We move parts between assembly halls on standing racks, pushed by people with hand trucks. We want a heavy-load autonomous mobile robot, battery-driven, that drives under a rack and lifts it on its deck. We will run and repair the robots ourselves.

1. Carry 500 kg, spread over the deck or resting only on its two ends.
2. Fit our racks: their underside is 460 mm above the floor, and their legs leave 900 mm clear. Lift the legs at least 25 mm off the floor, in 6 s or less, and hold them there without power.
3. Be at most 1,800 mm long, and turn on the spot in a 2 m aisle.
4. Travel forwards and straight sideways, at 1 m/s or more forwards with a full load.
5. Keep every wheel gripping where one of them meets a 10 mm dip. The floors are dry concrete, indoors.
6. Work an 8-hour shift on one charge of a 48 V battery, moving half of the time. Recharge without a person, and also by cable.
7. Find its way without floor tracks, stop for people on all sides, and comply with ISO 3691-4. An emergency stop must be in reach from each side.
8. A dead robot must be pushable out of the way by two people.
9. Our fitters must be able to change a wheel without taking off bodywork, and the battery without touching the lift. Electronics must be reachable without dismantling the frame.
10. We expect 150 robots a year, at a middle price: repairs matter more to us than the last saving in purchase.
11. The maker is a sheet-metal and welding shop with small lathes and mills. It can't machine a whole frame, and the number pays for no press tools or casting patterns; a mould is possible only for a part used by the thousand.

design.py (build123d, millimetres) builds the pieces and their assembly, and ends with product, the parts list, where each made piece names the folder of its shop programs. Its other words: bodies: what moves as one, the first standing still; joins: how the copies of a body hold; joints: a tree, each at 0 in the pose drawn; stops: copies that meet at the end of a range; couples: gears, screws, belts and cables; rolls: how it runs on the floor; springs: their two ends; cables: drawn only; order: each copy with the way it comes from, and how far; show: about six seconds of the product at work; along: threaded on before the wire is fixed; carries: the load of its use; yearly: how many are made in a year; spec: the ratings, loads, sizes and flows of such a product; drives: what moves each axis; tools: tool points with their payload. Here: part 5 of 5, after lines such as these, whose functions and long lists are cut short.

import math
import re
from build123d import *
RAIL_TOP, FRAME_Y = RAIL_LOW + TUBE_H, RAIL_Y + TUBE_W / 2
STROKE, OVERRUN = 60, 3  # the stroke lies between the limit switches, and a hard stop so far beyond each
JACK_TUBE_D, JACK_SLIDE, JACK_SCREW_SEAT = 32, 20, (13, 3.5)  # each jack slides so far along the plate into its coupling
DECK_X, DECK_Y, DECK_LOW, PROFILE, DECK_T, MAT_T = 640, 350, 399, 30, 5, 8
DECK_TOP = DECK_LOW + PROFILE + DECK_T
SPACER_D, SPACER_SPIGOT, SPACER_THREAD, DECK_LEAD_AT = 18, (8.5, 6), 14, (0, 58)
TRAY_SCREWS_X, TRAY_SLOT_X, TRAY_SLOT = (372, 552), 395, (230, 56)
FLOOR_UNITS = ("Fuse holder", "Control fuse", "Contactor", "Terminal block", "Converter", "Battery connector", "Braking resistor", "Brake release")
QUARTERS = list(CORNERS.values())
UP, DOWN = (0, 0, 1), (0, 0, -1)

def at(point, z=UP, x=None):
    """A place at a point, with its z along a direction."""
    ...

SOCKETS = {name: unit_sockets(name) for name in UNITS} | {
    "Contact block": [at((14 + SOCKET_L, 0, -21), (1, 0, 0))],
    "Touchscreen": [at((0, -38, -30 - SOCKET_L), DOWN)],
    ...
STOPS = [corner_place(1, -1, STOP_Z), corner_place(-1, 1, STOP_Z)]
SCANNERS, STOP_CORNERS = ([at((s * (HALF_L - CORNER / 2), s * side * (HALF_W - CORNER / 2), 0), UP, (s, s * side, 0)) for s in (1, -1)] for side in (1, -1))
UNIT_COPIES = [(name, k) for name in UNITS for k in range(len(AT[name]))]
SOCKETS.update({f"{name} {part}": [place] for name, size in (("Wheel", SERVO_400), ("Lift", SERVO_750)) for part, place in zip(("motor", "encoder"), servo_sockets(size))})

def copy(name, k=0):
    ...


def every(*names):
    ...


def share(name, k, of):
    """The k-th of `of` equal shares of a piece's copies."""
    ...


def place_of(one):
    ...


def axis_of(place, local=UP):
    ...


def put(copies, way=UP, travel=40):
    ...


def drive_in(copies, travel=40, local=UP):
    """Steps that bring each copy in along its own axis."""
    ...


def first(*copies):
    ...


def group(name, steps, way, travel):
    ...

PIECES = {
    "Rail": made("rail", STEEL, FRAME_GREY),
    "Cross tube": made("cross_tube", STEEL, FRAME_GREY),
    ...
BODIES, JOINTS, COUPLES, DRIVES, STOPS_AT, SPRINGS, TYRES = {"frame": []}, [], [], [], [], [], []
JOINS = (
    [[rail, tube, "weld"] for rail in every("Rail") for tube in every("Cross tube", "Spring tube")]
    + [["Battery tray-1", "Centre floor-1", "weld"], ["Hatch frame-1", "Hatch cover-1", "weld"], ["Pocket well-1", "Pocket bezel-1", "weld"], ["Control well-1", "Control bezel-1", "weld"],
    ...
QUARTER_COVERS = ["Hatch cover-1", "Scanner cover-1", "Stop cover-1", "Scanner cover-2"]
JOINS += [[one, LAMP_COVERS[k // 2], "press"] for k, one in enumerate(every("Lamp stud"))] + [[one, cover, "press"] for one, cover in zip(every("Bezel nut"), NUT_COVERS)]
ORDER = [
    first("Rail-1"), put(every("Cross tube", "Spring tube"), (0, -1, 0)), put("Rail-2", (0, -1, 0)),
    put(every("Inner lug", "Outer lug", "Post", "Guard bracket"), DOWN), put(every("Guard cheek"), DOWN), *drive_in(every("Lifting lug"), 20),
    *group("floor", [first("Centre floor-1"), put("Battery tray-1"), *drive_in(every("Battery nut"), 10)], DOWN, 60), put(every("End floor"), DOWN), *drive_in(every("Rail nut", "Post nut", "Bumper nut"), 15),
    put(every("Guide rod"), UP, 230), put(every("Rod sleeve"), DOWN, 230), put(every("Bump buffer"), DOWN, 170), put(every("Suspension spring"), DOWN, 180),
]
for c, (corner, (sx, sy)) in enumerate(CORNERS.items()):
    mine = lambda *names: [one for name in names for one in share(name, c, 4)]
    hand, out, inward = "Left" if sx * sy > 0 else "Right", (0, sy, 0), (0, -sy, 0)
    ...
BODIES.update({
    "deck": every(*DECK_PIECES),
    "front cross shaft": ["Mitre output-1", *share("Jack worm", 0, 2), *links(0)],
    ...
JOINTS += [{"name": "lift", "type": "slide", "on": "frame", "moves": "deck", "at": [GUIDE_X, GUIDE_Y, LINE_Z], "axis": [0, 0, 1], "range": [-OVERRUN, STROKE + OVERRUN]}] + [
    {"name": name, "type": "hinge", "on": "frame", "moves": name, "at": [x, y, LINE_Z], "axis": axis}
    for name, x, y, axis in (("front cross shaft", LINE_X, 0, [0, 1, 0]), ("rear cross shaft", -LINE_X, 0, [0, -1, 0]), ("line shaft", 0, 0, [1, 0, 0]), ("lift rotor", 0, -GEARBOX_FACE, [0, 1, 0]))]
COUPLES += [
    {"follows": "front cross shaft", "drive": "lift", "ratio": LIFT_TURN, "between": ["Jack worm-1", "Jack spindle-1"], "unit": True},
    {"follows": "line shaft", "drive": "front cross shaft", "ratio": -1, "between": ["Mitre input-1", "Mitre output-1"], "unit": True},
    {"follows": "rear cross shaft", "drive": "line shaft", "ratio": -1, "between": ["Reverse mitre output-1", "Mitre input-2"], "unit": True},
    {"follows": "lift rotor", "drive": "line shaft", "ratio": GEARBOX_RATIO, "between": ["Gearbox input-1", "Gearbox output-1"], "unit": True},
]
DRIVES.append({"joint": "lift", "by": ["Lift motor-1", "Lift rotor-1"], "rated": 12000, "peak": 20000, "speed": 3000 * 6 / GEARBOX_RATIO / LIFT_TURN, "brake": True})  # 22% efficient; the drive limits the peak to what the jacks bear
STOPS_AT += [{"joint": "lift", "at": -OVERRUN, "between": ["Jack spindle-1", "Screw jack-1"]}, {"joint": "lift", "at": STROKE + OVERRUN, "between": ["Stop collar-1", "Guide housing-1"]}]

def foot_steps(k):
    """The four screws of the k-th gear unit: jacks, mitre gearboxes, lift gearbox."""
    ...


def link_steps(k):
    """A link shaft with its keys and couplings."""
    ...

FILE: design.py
def lamp_steps(*lamps):
    of = lambda name: [one for k in lamps for one in share(name, k, 8)]
    return [*drive_in(of("Lamp stud"), 20, DOWN), *(step for name in ("Diffuser", "Lamp frame", "Lamp board") for step in drive_in(of(name), 16, DOWN)), *drive_in(of("Lamp nut"), 10)]


def stop_steps(k):
    """The bracket goes in behind its cover through the open end; the button's screws clamp the cover to it."""
    way, s = axis_of(STOPS[k]), 1 - 2 * k
    return [{"put": [copy("Stop bracket", k)], "path": [[0, 120 * s, 0], [160 * s, 0, 0]]}, *drive_in(share("Stop bracket screw", k, 2), 20),
            *group(f"stop {k + 1}", [first(copy("Stop plate", k)), *drive_in([copy("Stop legend", k)]), *drive_in([copy("Stop button", k)]), *drive_in([copy("Contact block", k)], 20, DOWN)], way, 50),
            *drive_in(share("Stop screw", k, 2), 15)]


def fitted(name, k, hardware, way, travel=40):
    """A sheet that gets its nuts and grommets on the bench, and then goes in."""
    return group(f"{name.lower()} {k + 1}", [first(copy(name, k)), *drive_in(hardware, 10)], way, travel)


def unit_steps(*names):
    screws = [one for k, (name, _) in enumerate(UNIT_COPIES) if name in names for one in share("Unit screw", k, len(UNIT_COPIES))]
    floor, under = names == FLOOR_UNITS, ("Braking resistor", "Brake release")  # these two slide in under a cross tube
    slid = [{"put": every(*under), "path": [[0, 0, 30], [40, 0, 0], [0, 0, 220]]}] if floor else []
    return slid + drive_in(every(*(name for name in names if name not in under)), 240 if floor else 60) + drive_in(screws, 240 if floor else 20)


# The drive line grows on the lift plate from the middle outward: each unit slides into its coupling and is screwed down before the next comes.
LINE_STEPS = [*group("lift gearmotor", [first("Lift gearbox-1", "Gearbox output-1", "Gearbox input-1"), put(every("Lift motor", "Lift rotor", "Lift brake", "Lift encoder"), (0, -1, 0)),
                                        *drive_in(every("Lift motor screw"), 160)], UP, 110), *foot_steps(6)]
for k, (output, sx) in enumerate(zip(every("Mitre output", "Reverse mitre output"), (1, -1))):
    LINE_STEPS += [*link_steps(4 + k), put([copy("Mitre gearbox", k), output, copy("Mitre input", k)], (sx, 0, 0)), *foot_steps(4 + k)]
for k, (sx, sy) in enumerate(QUARTERS):
    LINE_STEPS += [*link_steps(k), {"put": [copy(name, k) for name in ("Screw jack", "Jack worm", "Jack spindle")], "path": [[0, sy * JACK_SLIDE, 0], [0, 0, 180]]}, *foot_steps(k)]

ORDER += [
    put(every("Droop buffer"), DOWN), put(every("Rod washer"), DOWN), put(every("Rod locknut"), DOWN), put(every("Belly plate"), DOWN), *drive_in(every("Belly screw"), 15),
    *group("charging bars", [first("Charge block-1"), put(every("Terminal sleeve"), UP, 20), put(every("Charge bar"), DOWN), *drive_in(every("Charge bolt", "Terminal bolt"), 35),
                             *(put(every(name), UP, 20) for name in ("Terminal lug", "Charge nut"))], DOWN, 40), *drive_in(every("Charge block screw"), 20),
    put("Earthing strap-1", DOWN), *drive_in(every("Strap screw"), 15),
    *unit_steps(*FLOOR_UNITS), *unit_steps("Isolator"),
    put("Battery-1", (0, -1, 0), 500), *drive_in(every("Battery screw"), 20),
    *group("lift", [
        first("Lift plate-1"), *drive_in(every("Pillar foot screw"), 20), put(every("Pillar")),
        put(every("Guide housing")), put(every("Guide bush")[::2], DOWN), put(every("Guide bush")[1::2]), *drive_in(every("Housing screw"), 25),
        put(every("Guide post"), UP, 160), put(every("Stop collar"), DOWN), put("Limit flag-1", DOWN), *drive_in(every("Collar screw", "Flag screw"), 45),
        put("Limit bracket-1", DOWN), *drive_in(every("Limit bracket screw"), 15), *drive_in(every("Limit switch"), 22),
        *LINE_STEPS, *drive_in(every("Set screw"), 15), *unit_steps("Inertial sensor"),
        put("Cable bridge-1", UP, 70), *drive_in(every("Bridge screw"), 15), put(every("Board pillar")), put("Interface board-1"), *drive_in(every("Board screw"), 15),
    ], UP, 120), *drive_in(every("Lift plate screw"), 25),
    *(step for k in (0, 1) for step in fitted("Electrical tray", k, [*share("Tray nut", k, 2), copy("Slot edging", k)], UP)), *drive_in(every("Tray screw"), 20),
    *unit_steps("Wheel drive", "Computer", "Router", "Safety controller", "Lift drive"),
    *(step for k in (0, 1) for step in fitted("Top bracket", k, share("Bracket nut", k, 2) + share("Web nut", k, 2), UP)), *drive_in(every("Top bracket screw"), 20),
    *drive_in(every("Fan")), *drive_in(every("Fan screw")), *unit_steps("Buzzer"),
    *(step for k, s in enumerate((1, -1)) for step in fitted("Side skirt", k, share("Skirt nut", k, 2)[:2], (0, s, 0))),
    *(step for k in (0, 1) for step in group(f"end skirt {k + 1}", [first(copy("End skirt", k)), put([copy("Stop skirt", k), copy("Scanner skirt", k)]), *drive_in(share("Skirt nut", k, 2)[2:], 10)], DOWN, 120)),
    *drive_in(every("Skirt screw"), 20), *drive_in(every("Skirt grommet"), 10),
    *fitted("Top plate", 0, every("Cover nut", "Top grommet"), UP), *drive_in(every("Top screw"), 15),
]
for c, (cover, (sx, sy)) in enumerate(zip(QUARTER_COVERS, QUARTERS)):
    hatch = [*fitted("Hatch frame", 0, every("Hatch nut"), (0, 1, 0), 10), put("Hatch-1", (0, -1, 0)), *drive_in(every("Hatch screw"), 15)] if c == 0 else []
    way = ((0, sy, 0), 140) if sx * sy < 0 else (axis_of(SCANNERS[c // 2], (1, 0, 0)), 200)  # a scanner cover goes on along its guard's cheeks
    ORDER += group(f"quarter {c + 1}", [first(cover), *hatch, *lamp_steps(c)], *way) + (stop_steps(c // 2) if sx * sy < 0 else [])
for k, (cap, sx) in enumerate((("Front cap-1", 1), ("Rear cap-1", -1))):
    camera = [put("Depth camera-1", (1, 0, 0), 10), *drive_in(every("Camera screw"), 15)] if k else []
    ORDER += group(f"end {k + 1}", [
        first(copy("End cover", k)), *lamp_steps(4 + 2 * k, 5 + 2 * k), *camera,
        *group(f"cap {k + 1}", [first(cap), *drive_in(share("Cap stud", k, 2), 15, DOWN), *drive_in(share("Cap spacer", k, 2), 15, DOWN)], (sx, 0, 0), 90), *drive_in(share("Cap nut", k, 2), 10),
    ], (sx, 0, 0), 160)
ORDER += [
    *drive_in(every("Antenna base", "Antenna dome"), 20),
    *group("socket side", [first("Socket panel-1"), *drive_in(share("Bezel nut", 0, 2), 10), *group("pocket", [
        first("Pocket bezel-1"), put("Pocket well-1", (0, 1, 0)), *drive_in(every("Isolator handle", "Charging socket"), 45), *drive_in(every("Socket nut"), 20, DOWN),
    ], (0, -1, 0), 70), *drive_in(share("Bezel screw", 0, 2), 15)], (0, -1, 0), 140),
    *group("control side", [first("Control panel-1"), *drive_in(share("Bezel nut", 1, 2), 10), *group("console", [
        first("Control bezel-1"), *fitted("Control well", 0, every("Fascia nut"), (0, -1, 0)), put("Fascia-1", (0, 1, 0), 50), *drive_in(every("Fascia screw"), 10), *drive_in(every("Touchscreen", "Screen glass"), 42), *drive_in(every("Screen screw"), 15),
        *drive_in(["Stop button-3", "Start button-1", "Key switch-1"], 20), *drive_in(every("Contact block")[2:], 20, DOWN),
    ], (0, 1, 0), 90), *drive_in(share("Bezel screw", 1, 2), 15)], (0, 1, 0), 140),
    *drive_in(every("Upper cover screw", "Lower cover screw"), 15), put(every("Service lid")), *drive_in(every("Lid screw"), 15),
]
for k, s in enumerate((1, -1)):
    steps = [first(copy("Scanner", k), copy("Scanner window", k)), *drive_in([copy("Scanner bracket", k)], 20, (-1, 0, 0)), *drive_in(share("Scanner screw", k, 2), 15)]
    ORDER += [{"group": f"scanner {k + 1}", "steps": steps}, {"put": [f"@scanner {k + 1}"], "path": [[0, 0, -70], [5 * s, 5 * s, 0], [0, 0, -120]]}]
ORDER += [*drive_in(every("Scanner bracket screw"), 20), *drive_in(every("Scanner guard"), 45, (1, 0, 0)), *drive_in(every("Guard screw"), 15)]
for k, sx in enumerate((1, -1)):
    ORDER += group(f"bumper {k + 1}", [first(copy("Bumper tray", k)), put(share("Bumper gusset", k, 2)), put(copy("Safety edge", k))], DOWN, 50)
NUTS = every("Slot nut")
ORDER += [
    *drive_in(every("Bumper screw"), 20),
    *group("carrier", [first("Carrier-1"), put(every("Deck spacer")), put(every("Deck pilot"))], UP, 40),
    *drive_in(every("Jack head screw"), 20), put(every("Post washer")), *drive_in(every("Post screw"), 30),
    *group("deck", [
        first("Edge beam-1"), *(put(one, (1, 0, 0), 1120) for one in NUTS[:3]), put("Deck stiffener-1", (0, 1, 0)), put(every("Cross beam", "Inner beam"), (0, 1, 0)),
        *drive_in(every("Beam screw")[4:6] + share("Stiffener screw", 0, 2), 80),
        put(NUTS[6:14:2], (0, 1, 0), 480), put(NUTS[7:14:2], (0, 1, 0), 210),
        *(step for k in (0, 1) for step in group(f"centre beam {k + 1}", [first(copy("Centre beam", k)), put(NUTS[14 + k], (1, 0, 0), 200)], UP, 40)), *drive_in(every("Beam screw")[:4], 50),
        put("Deck stiffener-2"), *group("edge beam", [first("Edge beam-2"), *(put(one, (1, 0, 0), 1120) for one in NUTS[3:6])], (0, 1, 0), 40),
        *drive_in(every("Beam screw")[6:] + share("Stiffener screw", 1, 2), 80), *drive_in(every("Beam cap"), 15),
        put("Deck plate-1"), put("Deck ring-1", DOWN), *drive_in(every("Deck screw"), 15),
        *group("disc", [first("Deck disc-1"), *drive_in(every("Sensor stud"), 15, DOWN), put("Load sensor-1", DOWN), *drive_in(every("Sensor nut"), 10)], UP, 40), *drive_in(every("Disc screw"), 15),
    ], UP, 60), *drive_in(every("Carrier screw"), 60), put("Deck mat-1"),
]

# ================================================================ cables
BEND = 3.8  # a cable's bend radius, in diameters
DROP_X, DROP_Z = TRAY_SLOT_X - 21, RAIL_TOP - 8  # where the motor cables hang from the trays
DROP_Y = [-SOCKETS["Wheel drive"][label].position.X for label in ("motor A", "encoder A")]


def socket(one, which=0):
    """The mouth of a copy's socket, by its name or number, with z outward."""
    return place_of(one) * SOCKETS[one.rsplit("-", 1)[0]][which]


def stub(mouth, d):
    """A cable leaves a slanted socket straight, before it turns into line with the frame."""
    way = Vector(axis_of(mouth))
    return [mouth.position] if max(map(abs, way)) > 0.999 else [mouth.position, mouth.position + way * (2 * BEND * d)]


def run(d, start, end, moves):
    """Points and headings along the frame. Each move goes to the coordinates that it names: to the value given, or else to that of the end."""
    corners, last = stub(start, d), stub(end, d)[::-1]
    for move in moves.split():
        point = list(corners[-1])
        for letter, value in re.findall(r"([xyz])(-?\d*)", move):
            point["xyz".index(letter)] = float(value) if value else list(last[0])["xyz".index(letter)]
        corners.append(Vector(point))
    corners[-1:] = last
    ways = [(b - a).normalized() for a, b in zip(corners, corners[1:])]
    points = [(corners[0], ways[0])]
    for corner, before, after in zip(corners[1:], ways, ways[1:]):
        back = BEND * d * math.tan(math.radians(before.get_angle(after)) / 2)
        points += [(corner - before * back, before), (corner + after * back, after)]
    points.append((corners[-1], ways[-1]))
    return [["frame", [round(v, 2) for v in p], [round(v, 4) + 0 for v in way]] for k, (p, way) in enumerate(points) if k == 0 or (p - points[k - 1][0]).length > 0.5]


def lead(d, finish, start, end, moves):
    return {"d": d, "finish": finish, "through": run(d, start, end, moves)}


def hanging(d, finish, start, tie, moves, body, *ends):
    """A cable that is tied to the frame, and hangs free from there to a socket on a moving body."""
    return {"d": d, "finish": finish, "through": run(d, start, tie, moves) + [[body, list(end.position), axis_of(end, DOWN)] for end in ends]}


RED, RETURN_BLACK, ORANGE, GREEN = "#c01818 rubber", "black rubber", "#e26a10 rubber", "#2f8f46 rubber"
GREY, VIOLET, YELLOW, BLUE = "#85888c rubber", "#6a3d9a rubber", "#e0bd12 rubber", "#2a62b8 rubber"

# Rails
#   48 V, 100 A, 16 mm2: battery > its connector > 100 A fuse > isolator > contactor 1 > contactor 2 > terminal block > a 40 A fuse for each of the two wheel drives
#     and the lift drive (2 x 6 mm2 into a 76 A plug; 20 A rated, 60 A peak each). With the isolator off and padlocked, drives and controls are dead.
#     What braking gives back goes to the battery; when that is full or cut off, wheel drive 2 chops it into the braking resistor (1.5 kW for a second, 41 A plug).
#   48 V, 10 A, 1.5 mm2: inlet of contactor 1 > control fuse > converter.
#   58 V, 30 A, 6 mm2: the dock's bars and the charging socket > connector > the battery's fused charge port, which is dead until a charger answers.
#   24 V, 10 A: converter > safety controller, and > computer, which passes it on with each bus and Ethernet cable. The frame carries no current.
#   24 V, 2 A, standby: the brake release's own battery, kept charged through its lead from the safety controller.
# Drives (orange: three phases and the 24 V brake; green: encoder)
#   front wheel motors, brakes and encoders: wheel drive 1; rear: wheel drive 2. Each motor takes 10 A rated, 30 A peak, by a 41 A plug and an M17 one at the motor.
#   lift motor, brake and encoder: lift drive. The motor takes 20 A rated, 60 A peak, by a 76 A plug and an M23 one at the motor.
#   CAN with 24 V (violet): computer > wheel drive 1 > wheel drive 2 > lift drive; computer > interface board, > inertial sensor, > battery.
# Safety controller (yellow, two channels each)
#   inputs: three stop buttons, start button, key switch, two scanners, two safety edges, both limit switches, both contactors' mirror contacts, and the signals
#   of the four wheel encoders and the lift encoder, passed on by their drives.
#   From these it knows speed and heading: it picks the scanners' fields by them (0.9 m ahead at 1.2 m/s, 0.15 m at creep), and watches for overspeed and standstill.
#   outputs: the scanners' field sets, both contactor coils, and a stop channel of its own for each of the three drives.
#   The lift has torque only while the wheels stand with their torque off, and the wheels only while the lift stands so; between its switches they may only creep.
#   The lift sinks only while a field of 1.4 m all round, less the rack's legs, is clear (ISO 13855: 1158 mm of reach over the scan plane, and 0.15 s at 1.6 m/s).
#   A tripped limit switch, or a broken lead to it, bars the lift's travel that way.
#   Every stop is of category 1 (IEC 60204-1): the motors ramp down at 1.5 m/s2, and at standstill torque goes off and the brakes close. A stop button or
#   safety edge then also opens both contactors. The brakes close on a moving robot only if a ramp is missed or the supply fails.
#   Before each start both mirror contacts must be shut, so that one welded contactor keeps the other open.
#   The scanners are what protects people, and are never muted; the safety edges are a last resort for what lies under their plane.
# Brake release (orange): the key switch's lead passes through it. The key's third position stops the drives and opens the four wheel brakes from the standby
#   battery, so that a dead robot can be pushed; the lift's brake stays shut.
# Ethernet (blue): router > computer, safety controller, both scanners (their scans, for navigation), depth camera, touchscreen; router > antenna by coaxial cable.
# Interface board (grey): outputs for two chains of four lamps, two fans and the buzzer; an input for the load sensor.
#   The last lamp of each chain has its second socket spare, and so have wheel drive 1 its resistor output, and contactor 2 its tap.
#   The load sensor's cable hangs in a loop that pays out the lift's stroke.
# Each cable leaves a tray's unit, a scanner or the brake release straight for the 45 mm of its M12 or power plug before it bends, and the lift motor for 75 mm.
# The cables' plugs, and the ties that hold them every 150 mm and beside each plug, are not drawn
CABLES = [
    lead(8, RED, socket("Battery connector-1", "plus"), socket("Fuse holder-1", "in"), "z160 x y z"),
    lead(8, RED, socket("Fuse holder-1", "out"), socket("Isolator-1", "in"), "z132 x-268 y-136 z200 y-280 x y z"),
    lead(8, RED, socket("Isolator-1", "out"), socket("Contactor-1", "in"), "z200 y-172 x-204 y x z"),
    lead(8, RED, socket("Contactor-1", "out"), socket("Contactor-2", "in"), "z158 x z"),
    lead(8, RED, socket("Contactor-2", "out"), socket("Terminal block-1", "plus"), "z158 xy z"),
    lead(9, RED, socket("Terminal block-1", "front"), socket("Wheel drive-1", "power"), "z184 y324 x340 z y x"),
    lead(9, RED, socket("Terminal block-1", "rear"), socket("Wheel drive-2", "power"), "z212 y276 x-280 y352 x-352 z y x"),
    lead(9, RED, socket("Terminal block-1", "lift"), socket("Lift drive-1", "power"), "z272 x-288 y-64 z200 x-412 z x-340 y x"),
    lead(6, RED, socket("Wheel drive-2", "resistor"), socket("Braking resistor-1", "power"), "x-376 z200 x y z"),
    lead(6, RED, socket("Battery connector-1", "dock plus"), socket("Terminal lug-1"), "z248 y28 x y z"),
    lead(8, RED, socket("Battery connector-1", "charger"), socket("Charging socket-1"), "z272 y-264 x z204 y-328 z y"),
    lead(4, RED, socket("Contactor-1", "tap"), socket("Control fuse-1", "in"), "z148 x-204 y276 x y z"),
    lead(4, RED, socket("Control fuse-1", "out"), socket("Converter-1", "plus"), "z120 x-168 y300 x y z"),
    lead(6, RED, socket("Converter-1", "computer"), socket("Computer-1", "power"), "z216 x376 y-100 z y x"),
    lead(5, RED, socket("Converter-1", "safety"), socket("Safety controller-1", "power"), "z188 x192 y164 x-376 y104 z y x"),
    lead(8, RETURN_BLACK, socket("Battery connector-1", "minus"), socket("Terminal block-1", "minus"), "z148 y276 x228 y x z"),
    lead(6, RETURN_BLACK, socket("Battery connector-1", "dock minus"), socket("Terminal lug-2"), "z260 y x z"),
    lead(4, RETURN_BLACK, socket("Terminal block-1", "control minus"), socket("Converter-1", "minus"), "z122 xy z"),
    hanging(7, ORANGE, socket("Wheel drive-1", "motor B"), at((DROP_X, -DROP_Y[0], DROP_Z)), "x z", "front right arm", socket("Wheel motor-1")),
    hanging(7, ORANGE, socket("Wheel drive-1", "motor A"), at((DROP_X, DROP_Y[0], DROP_Z)), "x z", "front left arm", socket("Wheel motor-2")),
    hanging(7, ORANGE, socket("Wheel drive-2", "motor B"), at((-DROP_X, DROP_Y[0], DROP_Z)), "x z", "rear left arm", socket("Wheel motor-3")),
    hanging(7, ORANGE, socket("Wheel drive-2", "motor A"), at((-DROP_X, -DROP_Y[0], DROP_Z)), "x z", "rear right arm", socket("Wheel motor-4")),
    lead(10, ORANGE, socket("Lift drive-1", "motor"), socket("Lift motor-1"), "x-300 y-272 x-176 yz x"),
    lead(4, ORANGE, socket("Brake release-1", "front"), socket("Wheel drive-1", "release"), "z264 y0 x292 z208 x392 z x360 y x"),
    lead(4, ORANGE, socket("Brake release-1", "rear"), socket("Wheel drive-2", "release"), "z208 y4 x-376 z x-328 y x"),
    hanging(6, GREEN, socket("Wheel drive-1", "encoder B"), at((DROP_X, -DROP_Y[1], DROP_Z)), "x z", "front right arm", socket("Wheel encoder-1")),
    hanging(6, GREEN, socket("Wheel drive-1", "encoder A"), at((DROP_X, DROP_Y[1], DROP_Z)), "x z", "front left arm", socket("Wheel encoder-2")),
    hanging(6, GREEN, socket("Wheel drive-2", "encoder B"), at((-DROP_X, DROP_Y[1], DROP_Z)), "x z", "rear left arm", socket("Wheel encoder-3")),
    hanging(6, GREEN, socket("Wheel drive-2", "encoder A"), at((-DROP_X, -DROP_Y[1], DROP_Z)), "x z", "rear right arm", socket("Wheel encoder-4")),
    lead(6, GREEN, socket("Lift drive-1", "encoder"), socket("Lift encoder-1"), "x-364 y-320 z244 x-76 z y x"),
    lead(5, GREEN, socket("Wheel drive-1", "speed"), socket("Safety controller-1", "speed 1"), "x360 z304 x304 y136 z x-368 y x"),
    lead(5, GREEN, socket("Wheel drive-2", "speed"), socket("Safety controller-1", "speed 2"), "x-344 z300 y z x"),
    lead(5, GREEN, socket("Lift drive-1", "speed"), socket("Safety controller-1", "speed 3"), "x-380 y-104 x-428 z288 y136 x-380 y252 z y x"),
    lead(5, VIOLET, socket("Computer-1", "drives"), socket("Wheel drive-1", "CAN in"), "x360 z364 y-156 z304 y z x"),
    lead(5, VIOLET, socket("Wheel drive-1", "CAN out"), socket("Wheel drive-2", "CAN in"), "x280 z304 y-100 z376 x-324 z304 x-376 z y x"),
    lead(5, VIOLET, socket("Wheel drive-2", "CAN out"), socket("Lift drive-1", "CAN in"), "x-368 y x"),
    lead(5, VIOLET, socket("Computer-1", "interface"), socket("Interface board-1", "supply"), "x332 y144 z364 x-16 y x z"),
    lead(4, VIOLET, socket("Computer-1", "inertial"), socket("Inertial sensor-1", "CAN"), "x356 y-164 z336 x292 z y x"),
    lead(4, VIOLET, socket("Computer-1", "battery"), socket("Battery connector-1", "bus"), "x364 y-164 z352 x284 z296 x32 z204 x y z"),
    lead(4, YELLOW, socket("Safety controller-1", "stop out 1"), socket("Wheel drive-1", "stop in"), "x-376 y112 x348 z328 x380 z376 y z x"),
    lead(4, YELLOW, socket("Safety controller-1", "stop out 2"), socket("Wheel drive-2", "stop in"), "x-384 z376 y z x"),
    lead(4, YELLOW, socket("Safety controller-1", "stop out 3"), socket("Lift drive-1", "stop in"), "x-376 z376 y z x"),
    lead(4, YELLOW, socket("Safety controller-1", "lower limit"), socket("Limit switch-1"), "x-360 z364 y328 x224 z y x"),
    lead(4, YELLOW, socket("Safety controller-1", "upper limit"), socket("Limit switch-2"), "x-344 z372 y180 x180 z x224 y x"),
    lead(4, YELLOW, socket("Safety controller-1", "coil 1"), socket("Contactor-1", "coil"), "x-356 z356 x-184 y176 z144 x-92 y z x"),
    lead(4, YELLOW, socket("Safety controller-1", "coil 2"), socket("Contactor-2", "coil"), "x-344 z352 y z136 x-72 z x"),
    lead(4, YELLOW, socket("Safety controller-1", "feedback 1"), socket("Contactor-1", "mirror"), "x-356 y132 z356 x-92 y172 z y x"),
    lead(4, YELLOW, socket("Safety controller-1", "feedback 2"), socket("Contactor-2", "mirror"), "x-360 z364 y172 x-80 z y x"),
    lead(4, YELLOW, socket("Safety controller-1", "stop 1"), socket("Contact block-1"), "x-384 z372 x-352 y-336 x660 y z288 x z"),
    lead(4, YELLOW, socket("Safety controller-1", "stop 2"), socket("Contact block-2"), "x-384 y316 z288 x z224 y280 z y"),
    lead(4, YELLOW, socket("Safety controller-1", "stop 3"), socket("Contact block-3"), "x-360 z328 x-308 z y x"),
    lead(4, YELLOW, socket("Safety controller-1", "start"), socket("Contact block-4"), "x-356 y324 z x-136 y x"),
    lead(4, YELLOW, socket("Safety controller-1", "key"), socket("Brake release-1", "safety"), "x-356 y x-388 z208 x z"),
    lead(4, YELLOW, socket("Brake release-1", "key"), socket("Contact block-5"), "z y284 z176 y z x"),
    lead(5, YELLOW, socket("Safety controller-1", "scanner 1"), socket("Scanner-1", "safety"), "x-284 y312 x652 y x z"),
    lead(5, YELLOW, socket("Safety controller-1", "scanner 2"), socket("Scanner-2", "safety"), "x-380 y276 x-632 y x z"),
    lead(3, YELLOW, socket("Safety controller-1", "edge 1"), socket("Safety edge-1"), "x-364 y332 z224 x600 z144 x y z"),
    lead(3, YELLOW, socket("Safety controller-1", "edge 2"), socket("Safety edge-2"), "x-388 y268 z320 x z y"),
    lead(5, BLUE, socket("Router-1", "computer"), socket("Computer-1", "Ethernet"), "x368 y88 z364 y8 z y x"),
    lead(5, BLUE, socket("Router-1", "safety"), socket("Safety controller-1", "Ethernet"), "x312 z364 x-12 z324 x-52 z x-364 y x"),
    lead(5, BLUE, socket("Router-1", "scanner 1"), socket("Scanner-1", "Ethernet"), "x364 y x z"),
    lead(5, BLUE, socket("Router-1", "scanner 2"), socket("Scanner-2", "Ethernet"), "x356 z372 y-288 z304 x-632 y x z"),
    lead(5, BLUE, socket("Router-1", "camera"), socket("Depth camera-1"), "x348 z364 y120 x-372 z316 x-632 z260 y x-684 z x"),
    lead(5, BLUE, socket("Router-1", "screen"), socket("Touchscreen-1"), "x356 y348 z x284 y x"),
    lead(3, BLUE, socket("Router-1", "antenna"), socket("Antenna base-1"), "x344 z352 x308 z304 y x-656 z276 x z"),
    hanging(4, GREY, socket("Interface board-1", "load sensor"), at((-60, DECK_LEAD_AT[1], 358)), "z374 xy z", "deck", at((*DECK_LEAD_AT, 322), DOWN), at((*DECK_LEAD_AT, DECK_LOW), DOWN), socket("Load sensor-1")),
    lead(4, GREY, socket("Interface board-1", "buzzer"), socket("Buzzer-1", "power"), "z328 y276 x376 y320 z288 x696 y z x"),
    lead(4, GREY, socket("Interface board-1", "front fan"), socket("Fan-1"), "z336 y280 x384 y320 z296 x z372 y56 z y"),
    lead(4, GREY, socket("Interface board-1", "rear fan"), socket("Fan-2"), "z328 x-104 y276 x-388 z296 y320 x y-60 z y"),
    lead(4, GREY, socket("Interface board-1", "front lamps"), socket("Lamp board-2", 1), "z344 y288 x388 y328 z292 x z y"),

    lead(4, GREY, socket("Lamp board-2"), socket("Lamp board-6", 1), "y216 x704 y x"),
    lead(4, GREY, socket("Lamp board-6"), socket("Lamp board-5", 1), "x768 z148 y z x"),
    lead(4, GREY, socket("Lamp board-5"), socket("Lamp board-1"), "x632 y-328 x y"),
    lead(4, GREY, socket("Interface board-1", "rear lamps"), socket("Lamp board-3"), "z320 x-104 y328 z236 x z y"),
    lead(4, GREY, socket("Lamp board-3", 1), socket("Lamp board-8"), "y312 x-768 y x"),
    lead(4, GREY, socket("Lamp board-8", 1), socket("Lamp board-7"), "x-768 z148 y z x"),
    lead(4, GREY, socket("Lamp board-7", 1), socket("Lamp board-4"), "x-704 y-216 x y"),
]

product = {
    "name": "AMR 500 kg mecanum carrier with lifting deck",
    "yearly": 150,
    "pieces": PIECES,
    "bodies": BODIES,
    "joins": JOINS,
    "joints": JOINTS,
    "stops": STOPS_AT,
    "couples": COUPLES,
    "springs": SPRINGS,
    "drives": DRIVES,
    "rolls": {"along": [1, 0, 0], "wheels": TYRES},
    "tools": [{"on": "Deck plate-1", "at": [0, 0, DECK_TOP + MAT_T], "payload_kg": 500}],
    "carries": [{"on": ["Deck plate-1"], "newtons": 4905}],  # spread over the deck
    "cables": CABLES,
    "order": ORDER,
    "show": [{"move": {"roll": 600}, "seconds": 1}, {"light": True, "seconds": 0.3}, {"move": {"lift": STROKE}, "seconds": 4.5, "steady": True}, {"move": {"roll": 0}, "seconds": 1}],
    "spec": {"size": [1616, 816, DECK_TOP + MAT_T], "grams": 300000, "volts": 48, "run_hours": 8},
}
